**Background**
Fruit, rice and vegetable growers, and the contractors who spray for them, need to treat small or wet fields that a tractor can't enter. They buy from farm-equipment dealers. The product is a four-rotor electric crop-spraying drone with a tank that drops in from above. It is a middle-priced product, so cost matters, but not ahead of a reliable season's work.

**Goals**
- Carry 22 kg (22 litres) of spray liquid.
- Spray a full load in 10 minutes or less, on one battery.
- Give a peak thrust of at least 1.6 times the loaded weight.
- Weigh no more than 31 kg with the battery and an empty tank, so that two people can lift it.
- Fold to fit a load bay 1.45 m long and 0.95 m wide. One person does this with at most one hand key.
- Stand on its own feet when folded, with or without the battery.
- Let the tank be lifted off with liquid in it, and the battery be changed with the tank in place, both without tools.

**Constraints**
- 300 craft a year.
- It runs on the 14-cell packs that operators already charge: 51.8 V, 22 Ah, 7 kg, 140 × 116 mm and 236 mm high.
- It works in pesticide mist and is hosed down afterwards. Its electrics are to meet IP65.
- It survives a 4 g landing with a full tank.
- The maker is a small metalworking and plastics shop. It has no fibre-laminating equipment, and this volume can't pay for a body-sized injection mould.

**Design reasoning**

Positions are in millimetres: y runs astern from the frame's datum and z up from the ground.

## What a loaded flight asks

**1. Size on 50 kg.** The mass budget is 24.4 kg with the battery. An item-by-item estimate in aluminium comes to 28.0 kg, so I size on 28 + 22 = 50 kg, or 490 N. Four rotors at 216 N give 864 N, which is 1.76 times that weight.

**2. Two cases set the structure.** One is 216 N at the end of each arm. The other is the 4 g landing: 4 × 490 = 1,960 N. The pads stand at y = -341 and 255 and the mass near y = -1, so the rear pair takes 57%, or 559 N a pad.

## Liquid on the thrust line

**3. The tank takes the middle and the battery goes astern.** The rotors' centre lies at y = -1 and the liquid's at y = -12, so the balance hardly moves as the tank empties. With the liquid at the battery's place, y = 204, the centre of mass would shift by about 22 × 204 / 50 = 90 mm during a flight. The pumps and electronics sit ahead and help to balance the pack.

**4. The tank hangs through the frame.** Its sump passes through an opening in the frame, and its shoulders rest on six rubber pads. Two quarter-turn latches hold it down. The outlet coupling has a valve in each half, so a part-full tank lifts off.

## A frame without a body mould

**5. Two flat plates, 47.6 mm apart.** A moulded shell would need the tool that this volume can't pay for. One plate of the same total thickness would be far too limp: per millimetre of width it has 4.56³ / 12 = 8 mm⁴, against 2 × 2.28 × 24.9² = 2,800 mm⁴ for the pair. The plates are 7075-T6, 2.28 mm thick. Box beams, tube saddles and leg sockets fill the gap and tie them together.

**6. Arm tubes of 40 × 37 mm, 6061-T6.** The worst section is at the rear stub's screw holes, 652 mm from the rotor: 216 N × 0.652 m = 141 N m on 29,000 mm⁴ gives 97 MPa, against a yield of 276. Fatigue at the holes' edges is still to be worked out. A 30 mm tube with the same wall would carry the load, but over 630 mm its tip would rise 19 mm instead of 8. The larger bore also takes the leads and the hose.

## Folding short, and still standing

**7. All four arms fold astern.** Front arms folded forward would put their ends beyond y = -790 and make the craft more than 1.5 m long, which is too much. Astern, the rear arms turn 36° first and the front arms then turn 113° to lie outside them. With the blades turned back, the craft is about 1.28 m by 0.76 m.

**8. The lock sits 33 mm below the tube's axis,** where thrust tries to open the joint. The moment is 216 N × 0.63 m = 136 N m. Over the 57 mm from the collar's upper edge to the screw, that is 2.4 kN. An M8 screw at 8 N m gives about 5 kN of preload. A sprung pin beside the pivot is the second catch, and also holds the arm when folded. The hinge halves are milled from 7075-T6, bonded and screwed into the tubes.

## Turning 864 mm propellers

**9. Direct drive.** Full thrust needs an estimated 8.4 N m at 4,350 rpm, and the outrunner gives 9 N m at peak. Hover needs about 8.4 × 123 / 216 = 4.8 N m, against 5.5 rated. A gearbox would add wear and seals in pesticide mist. Two sealed 6001 bearings carry the shaft.

**10. Folding blades in glass-filled nylon.** An 88 g blade with its centre 0.19 m out pulls 0.088 × 455² × 0.19 = 3.5 kN. About 210 mm² beside the pivot bush takes this at a mean 17 MPa; moist PA6-GF30 breaks at about 110. The peak at the bush, fatigue and creep must be worked out, and blades spun above full speed, before release. Each blade turns on an 8 mm shoulder screw between two 7075 plates.

## Spray, feet and pack

**11. Eight nozzles, two under each rotor,** so that the downwash carries the spray into the crop. At 2.2 bar they pass 2.7 litres a minute. Two pumps of 5 litres a minute have ample flow; one feeds each side.

**12. Bent-tube skids.** Each pad stands 169 mm inboard of the skid's corner: 559 N × 0.169 m = 94 N m on 403 mm³ gives 234 MPa, against 276.

**13. An open-backed battery rack.** The pack is lifted over the floor's rear lip and drawn out astern, under the tank. The floor is 2.28 mm 5052-H32 sheet.

## Current and hoses through moving joints

**14. Sealed unit by unit.** A sealed hull would still leave the motors, pumps and lamps outside it. Instead, windings, speed controllers and the power module are potted, the flight controller and receivers come sealed, motor and signal plugs are sealed, and the distribution board lies under a gasketed cover.

**15. Leads run inside the tubes.** Motor leads, signal leads and hoses pass through nylon liners in the hinges' 28 mm bores. Loops over the deck and under the frame give the length that a fold draws in. The two battery leads run side by side through the right rear beam, so that their fields cancel at the compass.

## Making 300 a year

- **Plates, rack, tray, brackets:** laser-cut and, where needed, folded. Outlines cost no tooling.
- **Tubes, beams, spray bars:** sawn stock, drilled in jigs. **Skids:** bent tube.
- **Hinge halves, leg sockets:** milled and drilled.
- **Saddles, tube clamps, motor mounts:** lengths of extrusion, which need a constant section.
- **Motor bases, bells, shafts, spacers:** turned, with related seats cut in one chucking.
- **Blades, covers, rod roots, bezels, cap:** injection moulded, with draft, in tools far smaller than a body's.
- **Tank:** rotationally moulded HDPE. **Canopy:** vacuum-formed ASA with 5° of draft.
- **Bought:** stators and magnets, bearings, speed controllers, pumps, flow meter, level sensor, nozzles, couplings, avionics, lamps, battery, plugs, fuses, rubber parts and fasteners.

## Assembly and field service

1. Build the hinge halves and clamp the stubs in their saddles.
2. Lay beams, leg sockets and stubs on the bottom plate. Add the top plate with its board, and bolt through.
3. Hang the rack and the loaded pump tray, then fit the skids.
4. Build each arm on the bench with its motor and spray bar, and pin it to its stub.
5. Fit the avionics, close the board's cover, plug in through it, and screw on the canopy.
6. Fit tank, battery and cap, and the propellers last.

Four screws free the canopy. An arm comes off at its pivot once its leads and hose are disconnected.

## Check against the brief

- **22 kg of liquid:** met. A groove marks the level at z = 535, below which lie about 22 litres: 10.5 in the sump and 11.4 above it.
- **Thrust of 1.6 times the weight:** met on paper, 1.76 at 50 kg. Thrust is to be tested.
- **31 kg empty:** not shown yet. The estimate of 28.0 kg is 3.6 kg over the budget, and less than a tenth under the limit. The budget must be redrawn from weighed parts; the first craft is to be weighed.
- **Full load in 10 minutes:** met, 22 / 2.7 = 8.1 minutes. **On one battery:** to be tested. I estimate 16 of its 22 Ah, from 50 kg at take-off.
- **Load bay:** met, about 1.28 × 0.76 m.
- **One person, one key:** met. Fingers run the locks out after a hex key has freed them.
- **Standing folded:** to be tested. I estimate the centre of mass at y = 170, or (28 × 170 - 7 × 204) / 21 = 159 without the battery, and the pads reach y = 290.
- **Tank and battery without tools:** met for the battery. To be tested for a full tank: its sump has 3 mm of clearance at the back of the lower plate's opening and 1.8 mm at the upper one's rubber, and it bulges when full.
- **Given battery:** met, with 2 mm of play at each side.
- **4 g landing:** to be tested. The battery floor is the weak spot, at an estimated 178 MPa against a yield of 193.
- **IP65:** to be tested. Pumps, flow meters, cameras, lamps and antennas are also sold with no stated rating, so all of these are ordered to IP65, which may cost more. The battery plug has no rating: it has to fit the packs that operators own, so a rubber boot covers its joint with them. How well those packs are sealed themselves, and how well the boot grips their sockets, is still to be checked.
- **Pesticide mist:** open. Oil-based products swell EPDM and can attack ASA, so the rubber parts and canopy need soaking in the growers' sprays; what fails needs another material.
- **Volume and tooling:** met. The structure has no fibre laminate, and nothing needs a body-sized injection mould.
- **Middle price:** not costed. Parts, tools and labour must be priced before release.
- **A reliable season's work:** not shown. It needs a season's flying hours, and from them the fatigue life of arms, hubs and blades and the wear of pumps and hinges.

Trade-offs, of which the second and third aren't settled:
- The tank's shell holds far more than 22 litres, so the craft relies on the mark and on a level sensor that blocks arming.
- Four rotors leave no spare if one fails. So that no one is under it, the flight controller keeps the craft inside a fence round cleared ground. This need is missed until the fence's margin is worked out, from how far the craft can travel after a rotor fails at spraying speed and height. The margin may leave the field's edge unsprayed.
- The pack's 400 A fuse alone could let a shorted motor lead burn, so each motor lead has a 100 A fuse on the distribution board. It carries the 90 A to which full thrust is limited, and a short draws the pack's rated 22 × 25 = 550 A or more. That it blows before the 5 mm² lead overheats is to be tested; if it doesn't, the lead must be thicker.
- The pilot stops the motors by radio. If the link drops, the flight controller lands the craft and stops the rotors.

To the buyer: the model that follows doesn't have the fence's margin yet. That holds up its release, for people's safety.

design.py (build123d, millimetres) builds the pieces and their assembly, and ends with product, the parts list, where each made piece names the folder of its shop programs. Its other words: bodies: what moves as one, the first standing still; joins: how the copies of a body hold; joints: a tree, each at 0 in the pose drawn; stops: copies that meet at the end of a range; followers: pushed along until they touch; cables: drawn only; order: each copy with the way it comes from, and how far; show: about six seconds of the product at work; carries: the load of its use; yearly: how many are made in a year; spec: the ratings, loads, sizes and flows of such a product; drives: what moves each axis; tools: tool points with their payload; balances: it walks, flies, swims or balances. Part 1 of 4:

FILE: design.py
"""Four-rotor crop-spraying drone with a drop-in tank. The nose points to -y; +x is the craft's left."""
import functools
import math
from typing import NamedTuple

from build123d import *


LOW = (Align.CENTER, Align.CENTER, Align.MIN)
HIGH = (Align.CENTER, Align.CENTER, Align.MAX)
SIDES = (1, -1)
PITCH = {3: 0.5, 4: 0.7, 5: 0.8, 6: 1.0, 8: 1.25}
CLEAR = {3: 3.4, 4: 4.5, 5: 5.5, 6: 6.6, 8: 8.4}
MOULD_R = 0.8  # inside corners of the small mouldings

# Arms: where the rotor stands, the arm's heading, the length from fold to rotor, the blades' heading, the fold's range
# All four fold astern and lie alongside the body, so that the folded craft stands with or without its battery
ARM_Z = 398
FRONT_ROTOR, FRONT_HEADING, FRONT_REACH, FRONT_BLADES, FRONT_FOLD = (533, -545), -35, 449, 52, 113
REAR_ROTOR, REAR_HEADING, REAR_REACH, REAR_BLADES, REAR_FOLD = (555, 543), 56.5, 630, -31, 36
TUBE_D, TUBE_BORE, TUBE_PAST = 40, 37, 54
FRONT_STUB, REAR_STUB = 90, 157  # from the fold to the stub's inner end
HOSE_HOLE_X, HOSE_HOLE_D = -84, 17
LEAD_HOLE_X, LEAD_HOLE_D = -26, 24  # lets the motor plug through
ANTENNA_X, ANTENNA_D, ANTENNA_L, ANTENNA_CLAMP_L, ANTENNA_SCREW_X = -424, 10, 158, 56, 19

# Fold hinge
COLLAR_D, COLLAR_T, HINGE_BORE, HINGE_FLARE = 48, 9, 28, 2.5
SPIGOT_D, SPIGOT_L, SPIGOT_SCREW_X = 36.8, 35, 13  # bonded into the tube; the screws' place is from the tube's end
KNUCKLE_Y, KNUCKLE_R, KNUCKLE_HALF, FORK_HALF, KNUCKLE_PLAY = 33, 8, 22.4, 10, 0.1
PIVOT_D, PIVOT_L = 8, 45
EAR_DROP, EAR_R, EAR_HOLE = 33, 10, 11
LOCK_THREAD, LOCK_WAIST, LOCK_FLANGE, LOCK_KNOB_D, LOCK_KNOB_L = 10, 6.2, 3, 18, 10
LOCK_L = LOCK_FLANGE + COLLAR_T + LOCK_THREAD
INDEX_R, INDEX_PIN, INDEX_STROKE, INDEX_THREAD = 14, 5, 5.5, (8, 1)  # a sprung pin beside the pivot catches the arm open and folded
FORK_LOBE, TONGUE_LOBE, TONGUE_FILLET = 6.5, 5, 6
TONGUE_T = INDEX_R + TONGUE_LOBE
WAVE_T = 0.5  # a wave washer as fitted

# Frame
PLATE_T, PLATE_R, FRAME_GAP, FRAME_HALF, FRAME_BACK = 2.28, 5, 47.625, 150, 136
FLOOR_Z, ROOF_Z = ARM_Z - FRAME_GAP / 2, ARM_Z + FRAME_GAP / 2
BELLY_Z, DECK_Z = FLOOR_Z - PLATE_T, ROOF_Z + PLATE_T
NOSE_PLAN, NOSE_WAIST = [(112, -444), (129, -422), (122, -340)], 122
BROW_PLAN, CHIN_PLAN = [(36, -486)], [(0, -518), (48, -503), (54, -478)]  # the tips of the top and the bottom plate
SADDLE_L, SADDLE_W, SADDLE_GAP, SADDLE_BOLTS = 56, 60, 0.5, (36, 50)
FRONT_SADDLE_X, REAR_SADDLE_X = -56, -125  # from the fold
SADDLE_SCREW_Y, SINK_D = 24.5, 9  # two countersunk screws close a saddle on the bench
SADDLE_SHELL, SADDLE_FLUTE = 3, (9, 19.5)  # two flutes in its back lighten it
DOWEL_D, DOWEL_L = 4, 6  # clocks a stub in its saddle
BEAM_W, BEAM_WALL, BEAM_R, BEAM_BOLT_OUT = 25.4, 1.6, 2, 6
BEAM_SLEEVE_D, BEAM_SLEEVE_WALL, BEAM_SLEEVE_HOLE = 7.938, 1.5, 8.1  # keeps a bolt from crushing the beam
FRONT_BEAM, FRONT_BEAM_BOLTS = (-214, -136), (-203, -149)
REAR_BEAM, REAR_BEAM_BOLTS = (-6, 134), (8, 72, 122)
DECK_WINDOW = ((0, -248), 148, 52, 16)  # centre, across, along, corner radius
BELLY_WINDOW = ((0, -186), 168, 40, 16)
LIGHT_WINDOWS = [((x, -165), 64, 58, 14) for x in (-74, 0, 74)]  # in the deck under the tank
SUMP_GAP, TRIM_T, TRIM_LIP = 3, 1.2, 2.5  # rubber channel covers the plates' edges at the tank, the battery and the leads
SUMP_RELIEF = 3  # the bottom plate's bare edge stands this much further ahead, clear of the full sump
PUMP_LEAD_AT, SIGNAL_LEAD_AT, GROMMET_HOLE = (65, -259), (58, -402), 16
SEAT_PADS, SEAT_PAD_D, SEAT_PAD_H = [(133, 98), (110, -42), (133, -176)], 20, 6  # four stand at the corners of the sump

# Tank latches: a turn button under each rear beam reaches over a square ledge in the sump. Open, its tail sticks out of the frame
LATCH_NOSE, LATCH_TAIL, LATCH_HEEL, LATCH_W, LATCH_T, LATCH_TURN = 42, 30, 15, 18, 4.76, 90
LATCH_SLEEVE, LATCH_WASHER = (8, 4.3, 5), (12, 4.3, 1)  # outside, bore, length
LATCH_STOP_R, LATCH_PIN_D, LATCH_PIN_L, LATCH_PIN_OUT = 10.5, 3, 6, 1.8  # a pin runs in a quarter slot of the plate
DETENT_R, DETENT_D, DETENT_L, DETENT_BALL, DETENT_HOLE = 17, 6, 7, 5, 4  # a sprung ball clicks into the plate at both ends
LATCH_Z = BELLY_Z - (LATCH_SLEEVE[2] + LATCH_T) / 2

# Battery rack
RACK_X, RACK_T, RACK_Z, RACK_TOP = 118, 2.28, 201, 465
RACK_FRONT, RACK_BACK, RACK_TONGUE, RACK_EAR_TOP = 138, 230, 32, 436
RACK_BOLTS_Y, RACK_BOLTS_DZ, RACK_SLEEVE = (60, 102), 16, (8, 4.3, 25)
RACK_WINDOW, RACK_WINDOWS_Y, RACK_WINDOWS_Z = (28, 42), (163, 205), (254, 306, 358)
SHEET_T, SHEET_R = 1.52, 1.6
RACK_FLOOR_SIDE, RACK_FLOOR_LIP, RACK_FLOOR_SCREWS, RACK_FLOOR_SCREW_H = 22, 14, 56, 13
RACK_BEND_R, SHOE_R = 2.4, 12  # the floor is of the sides' sheet; its bends, and the corners from which its shoe hangs
RACK_Y, BEAM_X = (RACK_FRONT + RACK_BACK) / 2, RACK_X + RACK_T + BEAM_W / 2
# The pack is lifted over the floor's rear lip and drawn out astern, between the legs and under the tank
BATTERY, BATTERY_Y, BATTERY_PLUG_Y = (140, 116, 236), 204, 174  # 14 cells, 22 Ah
BATTERY_PADS, BATTERY_PLAY = (112, 92), 2
# Both plates run on in two horns beside the pack, and brace the rear legs
BAY_HALF, BAY_FRONT = BATTERY[0] / 2 + BATTERY_PLAY + TRIM_T, BATTERY_Y - BATTERY[1] / 2 - BATTERY_PLAY - TRIM_T
STRAP_W, STRAP_T, STRAP_SLOT = 15, 1.2, (5, 17)
BATTERY_Z = RACK_Z + RACK_T + SEAT_PAD_H

# Landing gear
SKID_D, SKID_WALL, SKID_R, SKID_X, SKID_Y = 20.637, 1.5, 78, 201, -43
LEG_SPAN, SKID_SPAN, LEG_KNEE_Z = 570, 934, 349
PAD_D, PAD_L, PAD_SPAN, PAD_GRIP = 54, 70, 596, 2.6
PAD_FLUTES, PAD_FLUTE, PAD_DISH = 6, (6, 1.4), (32, 3)  # each wide and deep
SOCKET_W, SOCKET_D, SOCKET_BORE, SOCKET_BOLTS, SOCKET_SCREWS = 41.275, 34.925, 20.8, 32, (22, 28)
SOCKET_SET_Z = -15  # a set screw takes up the leg's play
SOCKET_LIGHT_HOLES, SOCKET_LIGHT_D = [(-14, 11), (-14, -11)], 9
LEG_X = RACK_X - SOCKET_W / 2
FRONT_LEG_Y, REAR_LEG_Y = SKID_Y - LEG_SPAN / 2, SKID_Y + LEG_SPAN / 2
TAIL_END = REAR_LEG_Y + SOCKET_D / 2

# Pump tray
TRAY_L, TRAY_W, TRAY_H, TRAY_Z, POST_D = 292, 86, 42, 231, 7.938
PUMP_X, PUMP_AXIS_H, PUMP_FEET, PUMP_FEET_X = 20, 28, (50, 66), 68
TRAY_FLOOR = TRAY_Z + SHEET_T

# Motor mount; heights from the arm's axis
MOUNT_X, MOUNT_HALF, MOUNT_Z, MOUNT_TOP = (-92, TUBE_PAST), 28, 22, 50
CLAMP_X, CLAMP_HALF, CLAMP_GAP, CLAMP_WALL, CLAMP_FLANGE, CLAMP_PAD = (-46, TUBE_PAST), 31, 0.5, 2.5, 3, (9, 25)
CLAMP_SCREWS_X, CLAMP_SCREW_Y, MOUNT_FLANGE_TOP = (-34, 42), 26.5, 9
POCKET_Z, POCKET_X, POCKET_HALF, POCKET_WAIST, POCKET_R = 24.5, (-89, 49), 25, 18.5, 6
BASE_SCREWS, KEY_HOLE_D, MOUNT_THREAD = (32, 46), 17, 10
DRAINS, DRAIN_D = [(-60, 22), (-60, -22)], 3.3  # in the pocket's floor
COVER_H, COVER_WALL, COVER_R, COVER_SCREWS = 15, 2, 56, (-84, 22.5)
COVER_SEAL_W = 3  # sponge, squeezed by a third between the cover and the motor's base
LAMP_D, LAMP_L = 44, 25

# Motor
BASE_D, BASE_T, BASE_SPIGOT_D, BASE_SPIGOT_L = 108, 4, 42, 2
TOWER_D, TOWER_SHOULDER_D, TOWER_TOP, TOWER_LIP_D = 34, 38, 84, 24.5
BEARING_BORE, BEARING_D, BEARING_W, BEARING_Z = 12, 28, 8, (51.5, 74)  # sealed 6001 bearings
CIRCLIP_D, CIRCLIP_T, CIRCLIP_GROOVE = 29.4, 1.2, 1.3  # DIN 472 for a 28 mm bore
STATOR_D, STATOR_Z, STATOR_SLOTS = 96, (62, 80), 36
PHASE_R, PHASE_ANGLES, PHASE_HOLE_D = 40, (20, 0, -20), 9  # a hole for each of the winding's tails
# The bell's spokes draw cooling air in under the base and through the stator, and fling it out under the roof's edge
INTAKE_R, INTAKE_ANGLES, INTAKE_D = 42, (65, 90, 115), 16  # on both sides of the mount
STATOR_WINDOW_R, STATOR_WINDOW_ANGLES, STATOR_WINDOW_D = 27.5, (18, 90, 162), 12
OUTLET_SLOT_R, OUTLET_SLOT_D, OUTLET_SLOT_H = 65, 40, 4  # the cutter's place and size
MAGNET_D, MAGNET_BORE, MAGNET_Z = 105, 97, (60, 82)
BELL_D, BELL_Z, BELL_ROOF, BELL_BOSS_Z = 109, (56, 93), 2.5, 85
SHAFT_SEAT_D, SHAFT_PRESS, SHAFT_HEAD_D, SHAFT_HEAD_H = 15, 0.03, 20, 3
PILOT_D = 10  # centres the propeller

# Propeller
HUB_D, HUB_PCD, HUB_SPACER_H, HUB_PLATE_T, HUB_END_D, BLADE_PIVOT = 44, 32, 12, 4.76, 22, 42
HUB_LIGHT_D = 8  # between the spacers' screws
WASHER_T, BLADE_EYE_D, BLADE_FOLD = 0.5, 36, (-106, 112)
BLADE_ROOT_T = HUB_SPACER_H - 2 * WASHER_T
HUB_Z = [BELL_Z[1] + n * HUB_SPACER_H + m * HUB_PLATE_T for n, m in ((0, 0), (1, 0), (1, 1), (2, 1), (2, 2))]
BLADE_Z = HUB_Z[2] + HUB_SPACER_H / 2
# Distance from the pivot; leading and trailing edge, each across and high; thickness.
# The blade rises along the line of its thrust and its centrifugal pull together, so that its neck is hardly bent.
BLADE_ROWS = [(5, (-15, 0), (15, 0), 4.8), (18, (-15, 0.5), (16, 0.5), 4.8), (44, (-17, 3.6), (26, -2.9), 4.8), (98, (-21, 10), (45, -10), 4.8),
              (240, (-16, 10), (32, 1), 4), (390, (-11, 9), (17, 6), 2.6)]
BLADE_EDGE, BLADE_BUSH = 1, (12, PIVOT_D + 0.05, BLADE_ROOT_T)  # the eye is moulded round a steel bush
# A rib of the root's full height runs round the eye and on along both sides of the neck: 210 mm2 bear 3.5 kN at full thrust
BLADE_RIB, BLADE_WEB, BLADE_RIB_ROWS = 4.3, 4.4, [(18, (-14.5, 0.5), (15, 0.5), 9.5), (64, (-6, 4), (14, 0.5), 2.6)]  # as the rows, for the ribs' middles

# Spray bar
ROOT_L, ROOT_W, ROOT_T, ROOT_SCREWS, ROOT_BOSS_D, ROOT_H = 54, 22, 4, 40, 20, 20
ROD_D, ROD_WALL, ROD_TOP, ROD_PORT_Z, BAR_Z = 12.7, 2.4, -29, -92, -176
BAR_D, BAR_WALL, BAR_X, SLEEVE_D, NOZZLE_X, FITTING_PLAY = 11.112, 1.5, (10, 106), 15.5, 116, 0.1
TEE_SEAT, ROD_PORT_D = 9, 5
# Rod and tubes slide into O-ring sockets; in each a set screw, at 0.25 N m, enters a dimple, which clocks the joint
BAR_SCREW_D, BAR_SCREW_L, POINT_SLOPE = 3, 4, 0.6
DIMPLES = {BAR_D: (2.5, 0.04), ROD_D: (3.1, 0.3)}  # the drill, and the depth to its shoulder
BAR_DIMPLE_X, TEE_DIMPLE_Z, ROOT_DIMPLE_Z = 13, 18, 14

# Tank
TANK_WALL, TANK_R, TANK_BLEND = 3, 12, 4
TANK_SEAT_Z, TANK_DECK_Z, TANK_EAVE_Z = DECK_Z + SEAT_PAD_H, 653, 542
FILL_Z, FILL_MARK_Y, FILL_MARK_L, FILL_MARK_R = 535, 30, 120, 3  # a groove in the left flank marks the rated 22 litres
TANK_BACK = 128
TANK_PLAN = [(136, -230), (177, -191), (177, -93), (156, -78), (156, 234)]
TANK_SHOULDER = ((108, -85, 651), (0.78, -0.1, 1))  # a point and the outward normal
TANK_BROW = ((0, -90, TANK_DECK_Z), (0, -0.4, 1))
TANK_TOWER_HALF, TANK_TOWER_SIDE = 134, [(50, 590), (104, 717), (230, 721), (240, 739), (268, 739), (246, 690), (226, 590)]
TANK_PAD_HALF, TANK_PAD_SIDE = 91, [(-227, 560), (-227, 612), (-190, 640), (-106, 663), (-70, 638), (-70, 560)]
SUMP_PLAN = [(84, -56), (114, 6), (114, 102), (100, 116)]
SUMP_EDGE_Z, SUMP_Z, SUMP_FLAT, OUTLET_Y, OUTLET_D = 144, 102, 30, 24, 22
TANK_PANELS = [(114, 54, 268, 56, 172), (TANK_TOWER_HALF, 166, 684, 96, 34)]  # sunk panels: side, centre y and z, length, height
TANK_FLOOR_PANEL, TANK_FLOOR_PANELS_X = (-142, 64, 120), (-80, 0, 80)  # they stiffen the floor: centre y, width, length
TANK_PANEL_DEPTH = 2.5
SUMP_BEADS, SUMP_BEAD_PITCH = 4, 60  # beads across the sump's back, from the bottom plate down, keep it flat when full
SUMP_BEAD_R, SUMP_BEAD_DEPTH, SUMP_BEAD_EDGE = 16, 8, 6
LEDGE_Y, LEDGE_POCKET, LEDGE_R, LEDGE_EDGE, LEDGE_Z = 59, (21, 62, 22), 4, 6, LATCH_Z - 0.5  # in each flank of the sump: deep, long, high
HANDLE_HALF, HANDLE_T, HANDLE_PATH = 21, 28, [(44, 630), (72, 719), (-50, 721), (-152, 618)]
NECK_Y, NECK_D, NECK_PITCH, NECK_TOP, NECK_MOUTH = 161, 128, 3, 768, 112
NECK_FOOT_D, NECK_FOOT_Z, NECK_HOLE_D, NECK_SPIGOT_L, NECK_THREAD_L = 132, 730, 118, 4, 17  # the threaded neck is welded onto a low boss
CAP_WALL, CAP_H, CAP_RIBS, CAP_EDGE, CAP_VENT, GASKET_T = 3.5, 41, 40, 2, 3, 2
CAP_TOP = NECK_TOP + GASKET_T + CAP_WALL

# Canopy. Each row: y, height of the crown, (x, z) of the hood's edge, the valley and the shoulder, and the centre panel's step.
CANOPY_WALL, CANOPY_DRAFT, CANOPY_Z, PANEL_X = 2.2, 5, 364, 40
CANOPY_ROWS = [
    (-150, 580, (86, 578), (116, 530), (166, 516), 0),
    (-230, 574, (85, 571), (116, 526), (164, 513), 0),
    (-300, 561, (82, 557), (113, 521), (158, 503), 0.4),
    (-360, 538, (79, 532), (108, 505), (150, 482), 2.4),
    (-420, 501, (76, 493), (104, 473), (141, 451), 2.0),
    (-480, 450, (73, 441), (100, 427), (134, 407), 1.2),
    (-545, 380, (70, 370), (96, 358), (128, 340), 0.4),
]
CANOPY_PLAN, CANOPY_PLAN_R = [(0, -529), (62, -509), (133, -461), (158, -410), (185, -290), (187, -160)], [60, 40, 30, 80, 200]
CANOPY_HEM = [(-417, CANOPY_Z), (-402, 410), (-384, 429), (-262, 429), (-190, 419)]  # y and z of the arch over the front arms
CANOPY_BACK = [(138, -233), (170, -203), (200, -203)]
EYE_Z, EYE_L, EYE_H, EYE_DEPTH, BEZEL_RIM, BEZEL_WALL = 387, 62, 26, 7, 4, 1.8
HEADLAMP_L, HEADLAMP_H = 40, 13
LID_Z, LID_LEAN, LID_L, LID_ALONG, LID_FLARE = 405, 16, 66, 0.72, 35  # the sunk facet over each headlamp
MOUTH = [(0, 380), (30, 384), (46, 397), (0, 395)]  # x and z of the camera's slot
BRACKET_W, BRACKET_H, BRACKET_SCREW_H, BRACKET_TOE = 16, 22, 14, 8
WHIP_X, WHIP_Y, WHIP_TOP, WHIP_D, WHIP_HOLE = 183, -176, 504, 6, 6.1

# Electrics under the canopy; places on the board are from its middle
BOARD, BOARD_T, BOARD_Y, BOARD_LIFT, BOARD_SCREWS = (136, 88), 3.2, -340, 6, (124, 76)
BOARD_R, BOARD_SCREW_HOLE = 4, 3.2
MOTOR_SOCKETS = [(32, 16), (-32, 16), (54, 16), (-54, 16)]  # as far from the compass as they can be
SMALL_SOCKETS = [(56, -20), (-56, -20), (26, -32)]  # the pumps and the power module
TERMINALS, TERMINAL_W, TERMINAL_H = [(-12, 16), (12, 16)], 18, 11
MOTOR_FUSES, FUSE = [(x, -4) for x, _ in MOTOR_SOCKETS], (12, 14, 8)  # one ahead of each motor's socket
MOTOR_PLUG, SMALL_PLUG = (10.4, 21, 16, 10.9, 5.6), (6, 11, 8, 5, 2.6)  # thick, wide, grip, pin spacing, pin
SIGNAL_PLUG, PHASE_PLUG, PLUG_DEPTH = (6, 8, 7), (9, 17, 14), 7  # thick, wide, grip
# A cover on a sponge gasket shuts the board in against the deck; the sockets' flanges seal under its roof
PILLAR_L, HOOD_GAP, HOOD_WALL, HOOD_RIM, HOOD_DRAFT, HOOD_GASKET, HOOD_NOTCH = 25, 1.5, 2, 4, 1, (3, 2), (44, 34)  # the gasket free and squeezed; the leads' notch
CONTROLLER, CONTROLLER_AT = (72, 48, 18), (0, -428)
MODULE, POWER_MODULE_AT, RADIO_AT = (34, 52, 14), (98, -372), (-98, -372)
CONTROLLER_SOCKETS = {
    "rear right": (-28, 16), "right pump": (-14, 16), "meter": (0, 16), "left pump": (14, 16), "rear left": (28, 16),
    "front right": (-28, 2), "level": (-14, 2), "power": (0, 2), "camera": (14, 2), "front left": (28, 2),
    "radio": (-28, -12), "right lamp": (-14, -12), "left lamp": (14, -12), "satellite": (28, -12)}
MODULE_SOCKET, ANTENNA_SOCKETS = (0, -18), [(8, -6), (-8, -6), (8, 16), (-8, 16)]  # the rods' and the whips'
GNSS_D, GNSS_H, GNSS_AT, CAMERA_Y = 44, 13, (82, -432), -470
BOARD_Z = DECK_Z + BOARD_LIFT


class Arm(NamedTuple):
    name: str
    side: int
    rear: bool
    rotor: Location  # on the tube's axis under the rotor, x outward
    fold: Location  # in the middle of the fold, x outward
    saddle: Location
    hub: Location  # as rotor, x along the blades
    clockwise: bool


def arm_at(side, rear):
    (x, y), heading, reach, blades = (REAR_ROTOR, REAR_HEADING, REAR_REACH, REAR_BLADES) if rear else (FRONT_ROTOR, FRONT_HEADING, FRONT_REACH, FRONT_BLADES)
    centre = Pos(side * x, y, ARM_Z)
    rotor, hub = (centre * Rot(Z=angle if side > 0 else 180 - angle) for angle in (heading, blades))
    fold = rotor * Pos(-reach, 0)
    name = ("rear " if rear else "front ") + ("left" if side > 0 else "right")
    return Arm(name, side, rear, rotor, fold, fold * Pos(REAR_SADDLE_X if rear else FRONT_SADDLE_X, 0), hub, (side > 0) != rear)


ARMS = [arm_at(side, rear) for rear in (False, True) for side in SIDES]
FRONT_ARMS, REAR_ARMS = ARMS[:2], ARMS[2:]
FLIP = Rot(180, 0, 0)


def point(place, x=0, y=0, z=0):
    """Where a point of a placed piece lies."""
    return (place * Pos(x, y, z)).position


def way(place, x=0, y=0, z=0):
    """Where a direction of a placed piece points."""
    return point(place, x, y, z) - place.position


def grid(across, along):
    """The corners of a centred rectangle."""
    return [(i * across / 2, j * along / 2) for i in SIDES for j in SIDES]


def both_sides(points):
    return [(side * x, y) for side in SIDES for x, y in points]


def mirrored(half):
    """A whole outline from the corners of its +x half."""
    return [*half, *((-x, y) for x, y in reversed(half) if x)]


def outline(corners, inset=0, radius=0):
    """The face within some corners, drawn in all round and with its corners rounded."""
    area = sum(a[0] * b[1] - a[1] * b[0] for a, b in zip(corners, [*corners[1:], corners[0]]))
    with BuildSketch() as sketch:
        Polygon(*(corners if area > 0 else corners[::-1]), align=None)
        if inset:
            offset(amount=-inset, kind=Kind.INTERSECTION)
        if radius:
            fillet(sketch.vertices(), radius)
    return sketch.face()


def polar(radius, *angles):
    return [(radius * math.cos(math.radians(angle)), radius * math.sin(math.radians(angle))) for angle in angles]


def lobe(big, small, reach):
    """A circle at the origin, a smaller one further along x, and the straight flanks between them."""
    sin = (big - small) / reach
    cos = math.sqrt(1 - sin * sin)
    with BuildSketch() as shape:
        Circle(big)
        with Locations((reach, 0)):
            Circle(small)
        add(outline([(big * sin, big * cos), (reach + small * sin, small * cos), (reach + small * sin, -small * cos), (big * sin, -big * cos)]))
    return shape.face()


def turned(profile):
    """The solid that a profile of (radius, z) corners sweeps about z."""
    with BuildPart() as solid:
        with BuildSketch(Plane.XZ):
            Polygon(*profile, align=None)
        revolve(axis=Axis.Z)
    return solid.part


def tapped_hole(size, depth):
    """A blind thread that goes down from z = 0, with its deeper tapping hole."""
    core, end = (size - PITCH[size]) / 2, depth + 3 * PITCH[size]
    return turned([(0, 0), (size / 2, 0), (size / 2, -depth), (core, -depth), (core, -end), (0, -end - 0.6 * core)])


def facet(k, side, z, along=0.5, inside=True):
    """A place at height z on the canopy's flat wall k: x points outward and is level."""
    a, b = (Vector(side * x, y) for x, y in CANOPY_PLAN[k:k + 2])
    out = (b - a).normalized().cross(Vector(0, 0, side))
    draft = math.radians(CANOPY_DRAFT)
    back = (z - CANOPY_Z) * math.tan(draft) + inside * CANOPY_WALL / math.cos(draft)
    return Location(Plane(a + (b - a) * along - out * back + Vector(0, 0, z), x_dir=out, z_dir=(0, 0, 1)))


# Places that several pieces share
SADDLE_HOLES = [[point(arm.saddle, x, y) for x, y in grid(*SADDLE_BOLTS)] for arm in ARMS]
POSTS = [p for holes in SADDLE_HOLES[:2] for p in sorted(holes, key=lambda p: abs(p.X))[1:3]]  # the tray hangs on four saddle bolts
TRAY_Y = sum(p.Y for p in POSTS) / len(POSTS)
BRACKET_BOLTS = [max(holes, key=lambda p: abs(p.X)) for holes in SADDLE_HOLES[:2]]  # two more hold the canopy's rear brackets
BEAM_HOLES = both_sides([(BEAM_X + BEAM_BOLT_OUT, y) for y in (*FRONT_BEAM_BOLTS, *REAR_BEAM_BOLTS)])
LATCHES = both_sides([(BEAM_X + BEAM_BOLT_OUT, REAR_BEAM_BOLTS[1])])  # they turn on the rear beams' middle bolts
LEGS = [(side * LEG_X, y) for y in (FRONT_LEG_Y, REAR_LEG_Y) for side in SIDES]
SOCKET_HOLES = [(x + k * SOCKET_BOLTS / 2, y) for x, y in LEGS for k in SIDES]
BOARD_HOLES = [(x, BOARD_Y + y) for x, y in grid(*BOARD_SCREWS)]
_bolt = point(facet(4, 1, DECK_Z).inverse(), *BRACKET_BOLTS[0])
BRACKET_REACH = -_bolt.X
BRACKETS = [facet(4, side, DECK_Z) * Pos(0, side * _bolt.Y) for side in SIDES] + [facet(2, side, FLOOR_Z, 0.45) for side in SIDES]
ON_WALL = Rot(0, 90 - CANOPY_DRAFT, 0)  # turns z square to the canopy's wall, outward
CANOPY_SCREWS = [at * Rot(0, -CANOPY_DRAFT, 0) * Pos(Z=BRACKET_SCREW_H) * Rot(0, 90, 0) for at in BRACKETS]
EYES = [facet(1, side, EYE_Z) * ON_WALL * Rot(Z=90) for side in SIDES]


# ---- Frame ----

def window(centre, across, along, radius):
    with BuildSketch() as opening, Locations(centre):
        RectangleRounded(across, along, radius)
    return opening.face()


def sump_opening():
    return outline(mirrored(SUMP_PLAN), inset=-SUMP_GAP, radius=TANK_R)


def plate_outline(tip):
    """The shape that both frame plates share: ears for the arm saddles, the tank's opening, and two horns that carry the rear legs beside the battery."""
    front, rear = ARMS[0].saddle, ARMS[2].saddle
    end, edge = SADDLE_L / 2 + 1, SADDLE_W / 2 + 3
    ears = [point(front, end, -edge), point(front, end, edge), point(rear, end, -edge)]
    (a, b, c), lean = ((p.X, p.Y) for p in ears), math.tan(math.radians(REAR_HEADING))
    half = [*tip, *NOSE_PLAN, (NOSE_WAIST, a[1] - 3), b, (FRAME_HALF, b[1] + 14), (FRAME_HALF, c[1] - (c[0] - FRAME_HALF) * lean), c,
            (FRAME_HALF, c[1] + (c[0] - FRAME_HALF) / lean), (FRAME_HALF, FRAME_BACK),
            (RACK_X - 2, FRAME_BACK), (RACK_X - 0.3, TAIL_END), (BAY_HALF, TAIL_END), (BAY_HALF, BAY_FRONT)]
    with BuildSketch() as plate:
        add(outline(mirrored(half), radius=PLATE_R))
        add(sump_opening(), mode=Mode.SUBTRACT)
        with Locations(*((p.X, p.Y) for holes in SADDLE_HOLES for p in holes)):
            Circle(CLEAR[5] / 2, mode=Mode.SUBTRACT)
        with Locations(*BEAM_HOLES, *SOCKET_HOLES):
            Circle(CLEAR[4] / 2, mode=Mode.SUBTRACT)
    return plate.sketch


def make_top_plate():
    with BuildPart() as plate:
        with BuildSketch():
            add(plate_outline(BROW_PLAN))
            add([window(*sizes) for sizes in (DECK_WINDOW, *LIGHT_WINDOWS)], mode=Mode.SUBTRACT)
            with Locations(*BOARD_HOLES):
                Circle(CLEAR[3] / 2, mode=Mode.SUBTRACT)
            with Locations(*both_sides([SIGNAL_LEAD_AT])):
                Circle(GROMMET_HOLE / 2, mode=Mode.SUBTRACT)
        extrude(amount=PLATE_T)
    return plate.part


def make_bottom_plate():
    with BuildPart() as plate:
        with BuildSketch():
            add(plate_outline(CHIN_PLAN))
            add(Pos(Y=-SUMP_RELIEF) * sump_opening(), mode=Mode.SUBTRACT)
            add(window(*BELLY_WINDOW), mode=Mode.SUBTRACT)
            with Locations(*LEGS):
                Circle(SOCKET_BORE / 2 + 0.5, mode=Mode.SUBTRACT)
            with Locations(*both_sides([PUMP_LEAD_AT])):
                Circle(GROMMET_HOLE / 2, mode=Mode.SUBTRACT)
            with Locations(*(tuple(point(at, -BRACKET_REACH))[:2] for at in BRACKETS[2:])):
                Circle(CLEAR[5] / 2, mode=Mode.SUBTRACT)
            for side, (x, y) in zip(SIDES, LATCHES):
                with BuildLine(mode=Mode.PRIVATE):
                    swing = CenterArc((x, y), LATCH_STOP_R, 90, side * LATCH_TURN)
                SlotArc(swing, LATCH_PIN_D + 0.2, mode=Mode.SUBTRACT)
                with Locations(*((x + side * dx, y + dy) for dx, dy in polar(DETENT_R, 180, 180 + LATCH_TURN))):
                    Circle(DETENT_HOLE / 2, mode=Mode.SUBTRACT)
        extrude(amount=PLATE_T)
    return plate.part


def beam_holes(rear):
    """A side beam's holes as (mouth, direction, diameter, depth). It lies along y about its middle, and +x is its outer side."""
    ends, bolts = (REAR_BEAM, REAR_BEAM_BOLTS) if rear else (FRONT_BEAM, FRONT_BEAM_BOLTS)
    mid = sum(ends) / 2
    holes = [((BEAM_BOLT_OUT, y - mid, FRAME_GAP / 2), (0, 0, -1), BEAM_SLEEVE_HOLE, FRAME_GAP + 2) for y in bolts]
    if rear:
        return holes + [((side * BEAM_W / 2, y - mid, k * RACK_BOLTS_DZ), (-side, 0, 0), d, 6)
                        for side, d in ((1, RACK_SLEEVE[0] + 0.2), (-1, CLEAR[4])) for y in RACK_BOLTS_Y for k in SIDES]
    return holes + [((BEAM_W / 2, WHIP_Y - mid, 0), (-1, 0, 0), WHIP_HOLE, BEAM_W + 3)]


def drill(holes):
    """Cuts holes given as (mouth, direction, diameter, depth) into the piece being built."""
    for mouth, direction, d, depth in holes:
        with Locations(Plane(mouth, z_dir=direction).offset(-1)):
            Cylinder(d / 2, depth + 1, align=LOW, mode=Mode.SUBTRACT)


def side_beam(rear):
    ends = REAR_BEAM if rear else FRONT_BEAM
    with BuildPart() as beam:
        with BuildSketch(Plane.XZ):
            RectangleRounded(BEAM_W, FRAME_GAP, BEAM_R)
            RectangleRounded(BEAM_W - 2 * BEAM_WALL, FRAME_GAP - 2 * BEAM_WALL, BEAM_R - BEAM_WALL, mode=Mode.SUBTRACT)
        extrude(amount=(ends[1] - ends[0]) / 2, both=True)
        drill(beam_holes(rear))
    return beam.part


def make_front_beam():
    return side_beam(False)


def make_rear_beam():
    return side_beam(True)


def make_beam_sleeve():
    return ring(BEAM_SLEEVE_D, BEAM_SLEEVE_D - 2 * BEAM_SLEEVE_WALL, FRAME_GAP)


REAM_TIGHT = 0.02  # by which a reamed hole is smaller than the pin or bush that is pressed into it
LATCH_DRILLING = [((x, y, LATCH_T), (0, 0, -1), d - REAM_TIGHT, LATCH_T + 4) for x, y, d in ((0, LATCH_STOP_R, LATCH_PIN_D), (-DETENT_R, 0, DETENT_D))]


def make_tank_latch():
    """Shut, as on the left side: the nose points to -x and the tail to -y. The right one is the same piece turned over."""
    a = LATCH_W / 2
    with BuildPart() as latch:
        with BuildSketch():
            add(outline([(a, -LATCH_TAIL), (a, LATCH_HEEL), (-a, LATCH_HEEL), (-a, a), (-LATCH_NOSE, a), (-LATCH_NOSE, -a), (-a, -a), (-a, -LATCH_TAIL)], radius=2.5))
            Circle(LATCH_SLEEVE[0] / 2 + 0.1, mode=Mode.SUBTRACT)
        extrude(amount=LATCH_T)
        drill(LATCH_DRILLING)
    return latch.part


def saddle_section():
    with BuildSketch() as flutes:
        with Locations(*both_sides([(sum(SADDLE_FLUTE) / 2, 0)])):
            Rectangle(SADDLE_FLUTE[1] - SADDLE_FLUTE[0], FRAME_GAP, align=(Align.CENTER, Align.MIN))
        Circle(TUBE_D / 2 + SADDLE_SHELL, mode=Mode.SUBTRACT)
    with BuildSketch() as section:
        with Locations((0, SADDLE_GAP)):
            Rectangle(SADDLE_W, FRAME_GAP / 2 - SADDLE_GAP, align=(Align.CENTER, Align.MIN))
        Circle(TUBE_D / 2, mode=Mode.SUBTRACT)
        add(flutes.sketch, mode=Mode.SUBTRACT)
        fillet(section.vertices(), 0.6)
    return section.face()


SADDLE_SCREWS, DOWEL_HOLE = [(0, k * SADDLE_SCREW_Y) for k in SIDES], DOWEL_D - REAM_TIGHT


def saddle_holes(lower):
    """The lower half is tapped and carries the dowel."""
    sized = [(at, size if lower else CLEAR[size]) for places, size in ((grid(*SADDLE_BOLTS), 5), (SADDLE_SCREWS, 4)) for at in places]
    return [((x, y, FRAME_GAP / 2), (0, 0, -1), d, FRAME_GAP / 2 + 2) for (x, y), d in sized + [((0, 0), DOWEL_HOLE)] * lower]


def saddle(lower):
    """Half of the clamp that holds a stub between the plates."""
    with BuildPart() as half:
        extrude(Plane.YZ * saddle_section(), SADDLE_L / 2, both=True)
        drill(saddle_holes(lower))
        if not lower:
            with Locations(*((x, y, FRAME_GAP / 2) for x, y in SADDLE_SCREWS)):
                CounterSinkHole(CLEAR[4] / 2, SINK_D / 2, counter_sink_angle=90)
    return half.part


def make_lower_saddle():
    return saddle(True)


def make_upper_saddle():
    return saddle(False)


def make_rack_side():
    """Drawn flat: x is the craft's y, and y its z."""
    ear, tongue = TAIL_END, FRAME_GAP / 2 - TRIM_T - 0.6
    corners = [(RACK_FRONT, RACK_Z), (RACK_BACK, RACK_Z), (RACK_BACK, FLOOR_Z - 40), (ear, FLOOR_Z), (ear, RACK_EAR_TOP), (214, RACK_EAR_TOP), (210, RACK_TOP), (190, RACK_TOP),
               (186, RACK_EAR_TOP), (152, RACK_EAR_TOP), (150, RACK_TOP), (RACK_FRONT, RACK_TOP), (RACK_FRONT, ARM_Z + tongue), (RACK_TONGUE, ARM_Z + tongue),
               (RACK_TONGUE, ARM_Z - tongue), (RACK_FRONT, ARM_Z - tongue)]
    with BuildPart() as side:
        with BuildSketch():
            add(outline(corners, radius=2))
            with Locations(*((y, z) for y in RACK_WINDOWS_Y for z in RACK_WINDOWS_Z)):
                RectangleRounded(*RACK_WINDOW, 6, mode=Mode.SUBTRACT)
            with Locations((RACK_Y, ARM_Z + 8)):
                SlotOverall(50, 18, mode=Mode.SUBTRACT)
            with Locations(*RACK_SCREWS):
                Circle(CLEAR[4] / 2, mode=Mode.SUBTRACT)
        extrude(amount=RACK_T)
    return side.part


RACK_BEAM_SCREWS = [(y, ARM_Z + k * RACK_BOLTS_DZ) for y in RACK_BOLTS_Y for k in SIDES]
RACK_LEG_SCREWS = [(REAR_LEG_Y + y, ARM_Z + z) for y, z in grid(*SOCKET_SCREWS)]
RACK_BOTTOM_SCREWS = [(RACK_Y + k * RACK_FLOOR_SCREWS / 2, RACK_Z + RACK_FLOOR_SCREW_H) for k in SIDES]
RACK_SCREWS = RACK_BEAM_SCREWS + RACK_LEG_SCREWS + RACK_BOTTOM_SCREWS
CORNER_GAP, BEND, RACK_BEND = 1, SHEET_R + SHEET_T, RACK_BEND_R + RACK_T


def pan_flanges(length, width, end_h, side_h, bend=BEND):
    """The four flanges of a pan with open corners, each as (middle of its outer face, heading, length, height)."""
    return [*(((k * length / 2, 0), 90 - k * 90, width - 2 * (bend + CORNER_GAP), end_h) for k in SIDES),
            *(((0, k * width / 2), k * 90, length - 2 * (bend + CORNER_GAP), side_h) for k in SIDES)]


def folded(floor, flanges, thick=SHEET_T, radius=SHEET_R):
    """A sheet floor on z = 0, with flanges folded up at its edges."""
    bend = radius + thick
    with BuildPart() as pan:
        extrude(floor, thick, dir=(0, 0, 1))
        for (x, y), heading, length, high in flanges:
            with BuildSketch(Plane(Pos(x, y) * Rot(Z=heading) * Rot(X=90))):
                with BuildLine():
                    RadiusArc((-bend, 0), (0, bend), -bend)
                    Polyline((0, bend), (0, high), (-thick, high), (-thick, bend))
                    RadiusArc((-thick, bend), (-bend, thick), radius)
                    Line((-bend, thick), (-bend, 0))
                make_face()
            extrude(amount=length / 2, both=True)
    return pan.part


# The rack's floor is drawn about the rack's middle. Astern it runs out in a shoe, whose three flanges hold the pack's foot
RACK_L, PACK_Y = RACK_BACK - RACK_FRONT, BATTERY_Y - RACK_Y
SHOE_HALF, SHOE_END = BATTERY[0] / 2 + BATTERY_PLAY + RACK_T, PACK_Y + BATTERY[1] / 2 + BATTERY_PLAY + RACK_T
SHOE_SIDE = (RACK_L / 2 + SHOE_R + CORNER_GAP, SHOE_END - RACK_BEND - CORNER_GAP)  # where its side flanges begin and end
RACK_FLANGES = [*(flange for flange in pan_flanges(2 * RACK_X, RACK_L, RACK_FLOOR_SIDE, RACK_FLOOR_LIP, RACK_BEND) if flange[1] != 90),
                *(((k * SHOE_HALF, sum(SHOE_SIDE) / 2), 90 - k * 90, SHOE_SIDE[1] - SHOE_SIDE[0], RACK_FLOOR_SIDE) for k in SIDES),
                ((0, SHOE_END), 90, 2 * (SHOE_HALF - RACK_BEND - CORNER_GAP), RACK_FLOOR_SIDE)]
RACK_FLOOR_SLOT, RACK_FLOOR_SLOTS = (20, 54), [(x, PACK_Y) for x in range(-45, 46, 30)]
RACK_FLOOR_DRILLING = [((RACK_X, k * RACK_FLOOR_SCREWS / 2, RACK_FLOOR_SCREW_H), (-1, 0, 0), CLEAR[4], 2 * RACK_X + 1) for k in SIDES]


def rack_floor_plan():
    wide, shoe, back = RACK_X - RACK_BEND, SHOE_HALF - RACK_BEND, RACK_L / 2
    with BuildSketch() as plan:
        add(outline(mirrored([(wide, RACK_BEND - back), (wide, back), (shoe, back), (shoe, SHOE_END - RACK_BEND)])))
        fillet([plan.vertices().sort_by_distance((side * shoe, back))[0] for side in SIDES], SHOE_R)
        with Locations(*RACK_FLOOR_SLOTS):
            RectangleRounded(*RACK_FLOOR_SLOT, 6, mode=Mode.SUBTRACT)
        with Locations(*both_sides([(BATTERY[0] / 2, PACK_Y)])):
            RectangleRounded(*STRAP_SLOT, 1, mode=Mode.SUBTRACT)
    return plan.face()


def make_rack_floor():
    with BuildPart() as floor:
        add(folded(rack_floor_plan(), RACK_FLANGES, RACK_T, RACK_BEND_R))
        drill(RACK_FLOOR_DRILLING)
    return floor.part


TRAY_FLANGES, TRAY_INLET_D = pan_flanges(TRAY_L, TRAY_W, TRAY_H, TRAY_H), 16
PUMP_HOLES = [(side * PUMP_FEET_X + x, y) for side in SIDES for x, y in grid(*PUMP_FEET)]
TRAY_HOLES = [((p.X, p.Y - TRAY_Y), CLEAR[5]) for p in POSTS] + [(at, CLEAR[4]) for at in PUMP_HOLES]


def tray_plan():
    with BuildSketch() as plan:
        Rectangle(TRAY_L - 2 * BEND, TRAY_W - 2 * BEND)
        for at, d in TRAY_HOLES:
            with Locations(at):
                Circle(d / 2, mode=Mode.SUBTRACT)
    return plan.face()


def make_pump_tray():
    with BuildPart() as tray:
        add(folded(tray_plan(), TRAY_FLANGES))
        drill([((0, TRAY_W / 2, SHEET_T + PUMP_AXIS_H), (0, -1, 0), TRAY_INLET_D, 3)])
    return tray.part


POST_L, POST_THREAD, POST_STUD, POST_RELIEF = BELLY_Z - TRAY_FLOOR, 14, 10, (3.8, 2)


def make_tray_post():
    """A hexagon spacer with an M5 stud on top and an M5 hole below."""
    neck, end = POST_RELIEF[0] / 2, POST_L + POST_STUD
    with BuildPart() as post:
        with BuildSketch():
            RegularPolygon(POST_D / 2, 6, major_radius=False)
        extrude(amount=POST_L)
        add(turned([(0, POST_L), (neck, POST_L), (neck, POST_L + POST_RELIEF[1]), (2.5, POST_L + POST_RELIEF[1]), (2.5, end - 0.6), (1.9, end), (0, end)]))
        with Locations(FLIP):
            add(tapped_hole(5, POST_THREAD), mode=Mode.SUBTRACT)
    return post.part


def make_canopy_bracket():
    """Its foot lies on z = 0, and its upright leans in from x = 0 as the canopy's wall does."""
    lean = math.radians(CANOPY_DRAFT)
    top = (-BRACKET_H * math.sin(lean), BRACKET_H * math.cos(lean))
    with BuildPart() as bracket:
        with BuildSketch(Plane.XZ):
            with BuildLine():
                FilletPolyline((-BRACKET_REACH - BRACKET_TOE, 0), (0, 0), top, radius=BEND)
                offset(amount=SHEET_T, side=Side.LEFT)
            make_face()
        extrude(amount=BRACKET_W / 2, both=True)
        drill([((-BRACKET_REACH, 0, 0), (0, 0, 1), CLEAR[5], SHEET_T + 1),
               ((-BRACKET_SCREW_H * math.sin(lean), 0, BRACKET_SCREW_H * math.cos(lean)), (-math.cos(lean), 0, -math.sin(lean)), CLINCH_SHANK, SHEET_T + 1)])
    return bracket.part


CLINCH_SHANK = 5.4  # hole for a self-clinching M4 nut

# ---- Landing gear ----

SKID_PATH = [(LEG_X, -LEG_SPAN / 2, ROOF_Z), (LEG_X, -LEG_SPAN / 2, LEG_KNEE_Z), (SKID_X, -SKID_SPAN / 2, PAD_D / 2),
             (SKID_X, SKID_SPAN / 2, PAD_D / 2), (LEG_X, LEG_SPAN / 2, LEG_KNEE_Z), (LEG_X, LEG_SPAN / 2, ROOF_Z)]
SKID_DRILLING = [((LEG_X, k * (LEG_SPAN + SKID_D) / 2, ARM_Z), (0, -k, 0), 4.2, SKID_D + 2) for k in SIDES]


def make_skid():
    with BuildPart() as skid:
        with BuildLine():
            FilletPolyline(*SKID_PATH, radius=SKID_R)
        with BuildSketch(Plane(SKID_PATH[0])):
            Circle(SKID_D / 2)
            Circle(SKID_D / 2 - SKID_WALL, mode=Mode.SUBTRACT)
        sweep()
        drill(SKID_DRILLING)
    return skid.part


SOCKET_CROSS_HOLES = [((0, k * SOCKET_D / 2, z), (0, -k, 0), d, SOCKET_D / 2 - 6) for k, z, d in ((1, 0, CLEAR[4]), (-1, 0, 4), (1, SOCKET_SET_Z, 5))]
SOCKET_THREAD = 9


def make_leg_socket():
    """Centred on its bore. The leg's screws go in from +y; the rack screws onto +x."""
    with BuildPart() as socket:
        Box(SOCKET_W, SOCKET_D, FRAME_GAP)
        Hole(SOCKET_BORE / 2)
        chamfer(socket.edges().filter_by(GeomType.CIRCLE), 0.5)
        with GridLocations(SOCKET_BOLTS, 0, 2, 1):
            Hole(CLEAR[4] / 2)
        with Locations(*SOCKET_LIGHT_HOLES):
            Hole(SOCKET_LIGHT_D / 2)
        drill(SOCKET_CROSS_HOLES)
        with Locations(*(Pos(SOCKET_W / 2, y, z) * Rot(0, 90, 0) for y, z in grid(*SOCKET_SCREWS))):
            add(tapped_hole(4, SOCKET_THREAD), mode=Mode.SUBTRACT)
    return socket.part


def pad_pin():
    """Half of a pad's bore, with the dish in its end."""
    bore, (dish, deep), end = (SKID_D - PAD_GRIP) / 2, PAD_DISH, PAD_L / 2
    return turned([(0, 0), (bore, 0), (bore, end - deep), (dish / 2 - deep, end - deep), (dish / 2, end), (dish / 2, end + 20), (0, end + 20)])


def make_skid_pad():
    r, end, groove, (wide, deep) = PAD_D / 2, PAD_L / 2, PAD_L / 6, PAD_FLUTE
    with BuildPart() as pad:
        with BuildSketch(Plane.XZ) as profile:
            Polygon((0, -end), (r, -end), (r, groove - 3), (r - 2.5, groove), (r, groove + 3), (r, end), (0, end), align=None)
            fillet([v for v in profile.vertices() if abs(abs(v.Y) - end) < 0.1 and v.X > r - 1], 6)
        revolve(axis=Axis.Z)
        with BuildSketch(), PolarLocations(r, PAD_FLUTES):
            Polygon((-deep, 0), (0, -wide / 2), (0, wide / 2), align=None)
        extrude(amount=end, both=True, mode=Mode.SUBTRACT)
        with Locations(Pos(), FLIP):
            add(pad_pin(), mode=Mode.SUBTRACT)
    return pad.part


# ---- Arms ----

def tube_holes(rear):
    """An arm tube's holes, with the rotor's axis at x = 0."""
    r, screw = TUBE_D / 2, TONGUE_T + SPIGOT_SCREW_X - (REAR_REACH if rear else FRONT_REACH)
    below = [(HOSE_HOLE_X, HOSE_HOLE_D), *((k * ROOT_SCREWS / 2, 4.2) for k in SIDES), (screw, 4.2), *([(ANTENNA_X, 7)] if rear else [])]
    return [((x, 0, r), (0, 0, -1), d, 10) for x, d in ((LEAD_HOLE_X, LEAD_HOLE_D), (screw, 4.2))] + [((x, 0, -r), (0, 0, 1), d, 10) for x, d in below]


def stub_holes(rear):
    """A stub's holes, with the fold at x = 0."""
    r = TUBE_D / 2
    return [*(((-COLLAR_T - SPIGOT_SCREW_X, 0, k * r), (0, 0, -k), 4.2, 10) for k in SIDES), ((REAR_SADDLE_X if rear else FRONT_SADDLE_X, 0, -r), (0, 0, 1), DOWEL_D + 0.1, 10)]


TUBE_ENDS = {"front arm": (TONGUE_T - FRONT_REACH, TUBE_PAST), "rear arm": (TONGUE_T - REAR_REACH, TUBE_PAST), "front stub": (-FRONT_STUB, -COLLAR_T), "rear stub": (-REAR_STUB, -COLLAR_T)}


def tube(d, bore, ends, holes=(), dimples=()):
    with BuildPart() as piece:
        with BuildSketch(Plane.YZ.offset(ends[0])):
            Circle(d / 2)
            Circle(bore / 2, mode=Mode.SUBTRACT)
        extrude(amount=ends[1] - ends[0])
        drill(holes)
        for mouth, direction, across, rim in dimples:
            with Locations(Plane(mouth, z_dir=direction)):
                add(turned([(0, -1), (across / 2, -1), (across / 2, rim), (0, rim + POINT_SLOPE * across / 2)]), mode=Mode.SUBTRACT)
    return piece.part


def make_front_arm():
    return tube(TUBE_D, TUBE_BORE, TUBE_ENDS["front arm"], tube_holes(False))


def make_rear_arm():
    return tube(TUBE_D, TUBE_BORE, TUBE_ENDS["rear arm"], tube_holes(True))


def make_front_stub():
    return tube(TUBE_D, TUBE_BORE, TUBE_ENDS["front stub"], stub_holes(False))


def make_rear_stub():
    return tube(TUBE_D, TUBE_BORE, TUBE_ENDS["rear stub"], stub_holes(True))


class Half(NamedTuple):
    """One half of a left fold. Its face lies on z = 0, its spigot points to -z, and the pivot lies along x, toward -y."""
    fork: bool
    shoulder: float  # from the face to the tube's end
    lobe: float  # round the index pin
    down: int  # the way along x that faces the floor
    cheek: tuple  # from and to along x, the part that takes the index pin

    @property
    def reach(self):
        return KNUCKLE_Y + INDEX_R + self.lobe


TONGUE_HALF = FORK_HALF - KNUCKLE_PLAY
FORK, TONGUE = Half(True, COLLAR_T, FORK_LOBE, -1, (-KNUCKLE_HALF, -FORK_HALF)), Half(False, TONGUE_T, TONGUE_LOBE, 1, (-TONGUE_HALF, TONGUE_HALF))


def neck_outline(reach):
    """Behind its collar the tongue is as slim as the tube."""
    with BuildSketch() as neck:
        Circle(TUBE_D / 2)
        Rectangle(2 * TONGUE_HALF, reach, align=(Align.CENTER, Align.MAX))
        fillet([v for v in neck.vertices() if -TUBE_D / 2 < v.Y < -1], TONGUE_FILLET)
    return neck.face()

def collar_outline(half, reach):
    """A hinge half's flange, with the lock's ear, and with the cheek of the index pin drawn so far out."""
    with BuildSketch() as collar:
        Circle(COLLAR_D / 2)
        with Locations((half.down * EAR_DROP / 2, 0)):
            SlotCenterToCenter(EAR_DROP, 2 * EAR_R)
        with Locations((half.cheek[0], 0)):
            Rectangle(half.cheek[1] - half.cheek[0], reach, align=(Align.MIN, Align.MAX))
        if half.fork:
            with Locations((-FORK_HALF, 0)):
                Rectangle(KNUCKLE_HALF + FORK_HALF, KNUCKLE_Y + KNUCKLE_R, align=(Align.MIN, Align.MAX))
        fillet([v for v in collar.vertices() if 1 < abs(v.Y) < EAR_R + 1 and abs(v.X) < EAR_DROP - 1], 3.5)
        if half.fork:
            with Locations((0, 0.5 - TUBE_D / 2)):
                RectangleRounded(2 * FORK_HALF, COLLAR_D, 3.5, align=(Align.CENTER, Align.MAX), mode=Mode.SUBTRACT)
        else:  # room for the fork's long cheek when the arm is folded
            top = TONGUE_FILLET - math.sqrt((TUBE_D / 2 + TONGUE_FILLET) ** 2 - (TONGUE_HALF + TONGUE_FILLET) ** 2)
            with Locations(*both_sides([(TONGUE_HALF + COLLAR_D / 2, top)])):
                RectangleRounded(COLLAR_D, COLLAR_D, TONGUE_FILLET, align=(Align.CENTER, Align.MAX), mode=Mode.SUBTRACT)
    return collar.face()


def cheek_outline(half):
    """The cheek of the index pin, seen along the pivot: x is the piece's y, and y its z."""
    corner = half.shoulder - half.reach
    with BuildSketch() as cheek:
        with Locations((corner, 0)):
            Circle(half.shoulder)
            Rectangle(-corner - TUBE_D / 2, half.shoulder, align=(Align.MIN, Align.MAX))
        Rectangle(4 * half.reach, half.reach, align=(Align.CENTER, Align.MIN), mode=Mode.SUBTRACT)
        with Locations(Pos(-KNUCKLE_Y, 0) * Rot(Z=180)):
            add(lobe(KNUCKLE_R, half.lobe, INDEX_R))
    return cheek.face()


def hinge_holes(half, hand=1):
    """The holes across a hinge half: the pivot's, the spigot's two threads, and the index plunger's thread or its pin's three holes."""
    down, outer = hand * half.down, KNUCKLE_HALF if half.fork else TONGUE_HALF
    index = [(0, INDEX_THREAD[0])] if half.fork else [(fold, INDEX_PIN + 0.1) for fold in (0, REAR_FOLD, FRONT_FOLD)]
    return [((down * outer, -KNUCKLE_Y, 0), (-down, 0, 0), PIVOT_D + 0.03, 2 * outer + 4),
            *(((k * SPIGOT_D / 2, 0, -half.shoulder - SPIGOT_SCREW_X), (-k, 0, 0), 4, 6) for k in SIDES),
            *(((down * outer, -KNUCKLE_Y - y, -z), (-down, 0, 0), d, half.cheek[1] - half.cheek[0] + 3) for fold, d in index for y, z in polar(INDEX_R, fold))]


def hinge_half(half):
    with BuildPart() as piece:
        extrude(collar_outline(half, KNUCKLE_Y), COLLAR_T, dir=(0, 0, -1))
        if half.fork:
            with Locations(((KNUCKLE_HALF + FORK_HALF) / 2, -KNUCKLE_Y)):
                Cylinder(KNUCKLE_R, KNUCKLE_HALF - FORK_HALF, rotation=(0, 90, 0))
        else:
            extrude(neck_outline(KNUCKLE_Y), TONGUE_T, dir=(0, 0, -1))
        extrude(Plane.YZ.offset(half.cheek[0]) * cheek_outline(half), half.cheek[1] - half.cheek[0], dir=(1, 0, 0))
        Cylinder(SPIGOT_D / 2, half.shoulder + SPIGOT_L, align=HIGH)
        CounterSinkHole(HINGE_BORE / 2, HINGE_BORE / 2 + HINGE_FLARE, counter_sink_angle=90)
        chamfer(piece.edges().filter_by(GeomType.CIRCLE).group_by(Axis.Z)[0], 0.6)
        with Locations((half.down * EAR_DROP, 0)):
            Hole((EAR_HOLE - REAM_TIGHT) / 2)
        drill(hinge_holes(half))
    return piece.part


def right_hand(piece):
    with BuildPart() as other:
        add(piece)
        mirror(about=Plane.YZ, mode=Mode.REPLACE)
    return other.part


def make_hinge_fork():
    return hinge_half(FORK)


def make_hinge_tongue():
    return hinge_half(TONGUE)


def make_right_hinge_fork():
    return right_hand(hinge_half(FORK))


def make_right_hinge_tongue():
    return right_hand(hinge_half(TONGUE))


def clamp_section():
    """The extruded strap that lies under a tube: two flanges and a flat pad."""
    with BuildSketch() as section:
        Circle(TUBE_D / 2 + CLAMP_WALL)
        Rectangle(2 * CLAMP_HALF, CLAMP_GAP + CLAMP_FLANGE, align=(Align.CENTER, Align.MAX))
        Rectangle(2 * CLAMP_PAD[0], CLAMP_PAD[1], align=(Align.CENTER, Align.MAX))
        Circle(TUBE_D / 2, mode=Mode.SUBTRACT)
        with Locations((0, -CLAMP_GAP)):
            Rectangle(4 * CLAMP_HALF, TUBE_D, align=(Align.CENTER, Align.MIN), mode=Mode.SUBTRACT)
        fillet([v for v in section.vertices() if v.Y < -CLAMP_GAP / 2 and abs(v.X) > 1], 0.6)
    return section.face()


def strap_holes(xs, d):
    return [((x, k * CLAMP_SCREW_Y, -CLAMP_GAP), (0, 0, -1), d, CLAMP_FLANGE + 3) for x in xs for k in SIDES]


def pad_holes(xs, d):
    return [((x, 0, -CLAMP_PAD[1]), (0, 0, 1), d, 10) for x in xs]


ANTENNA_CLAMP_X = (-ANTENNA_CLAMP_L / 2, ANTENNA_CLAMP_L / 2)
STRAPS = {  # ends and holes
    "motor": (CLAMP_X, strap_holes(CLAMP_SCREWS_X, CLEAR[4]) + pad_holes([k * ROOT_SCREWS / 2 for k in SIDES], 4)),
    "upper": (ANTENNA_CLAMP_X, strap_holes([k * ANTENNA_SCREW_X for k in SIDES], CLEAR[3])),
    "lower": (ANTENNA_CLAMP_X, strap_holes([k * ANTENNA_SCREW_X for k in SIDES], 3) + pad_holes([0], 5)),
}


def strap(ends, holes):
    with BuildPart() as piece:
        extrude(Plane.YZ.offset(ends[0]) * clamp_section(), ends[1] - ends[0], dir=(1, 0, 0))
        drill(holes)
    return piece.part


def make_motor_clamp():
    return strap(*STRAPS["motor"])


def make_antenna_strap():
    return strap(*STRAPS["upper"])


def make_antenna_saddle():
    return strap(*STRAPS["lower"])


# ---- Drive unit ----

def mount_section():
    waist = TUBE_D / 2 - 2
    half = [(CLAMP_HALF, CLAMP_GAP), (CLAMP_HALF, MOUNT_FLANGE_TOP), (TUBE_D / 2 + CLAMP_WALL, MOUNT_FLANGE_TOP), (waist, MOUNT_Z), (MOUNT_HALF, MOUNT_Z), (MOUNT_HALF, MOUNT_TOP)]
    with BuildSketch() as section:
        Polygon(*mirrored(half), align=None)
        Circle(TUBE_D / 2, mode=Mode.SUBTRACT)
        fillet([v for v in section.vertices() if v.Y < MOUNT_TOP - 1], 0.8)
    return section.face()


def mount_pocket():
    """The speed controller's room, narrow where the screws of the motor and the cover go."""
    (x0, x1), boss = POCKET_X, BASE_SCREWS[0] / 2 + 7
    half = [(x0, POCKET_WAIST), (COVER_SCREWS[0] + 7, POCKET_WAIST), (COVER_SCREWS[0] + 14, POCKET_HALF), (-boss - 7, POCKET_HALF), (-boss, POCKET_WAIST),
            (boss, POCKET_WAIST), (boss + 7, POCKET_HALF), (x1, POCKET_HALF)]
    return outline([*half, *((x, -y) for x, y in reversed(half))], radius=POCKET_R)


MOUNT_CLAMP_HOLES = [(x, k * CLAMP_SCREW_Y) for x in CLAMP_SCREWS_X for k in SIDES]
COVER_HOLES = [(COVER_SCREWS[0], k * COVER_SCREWS[1]) for k in SIDES]
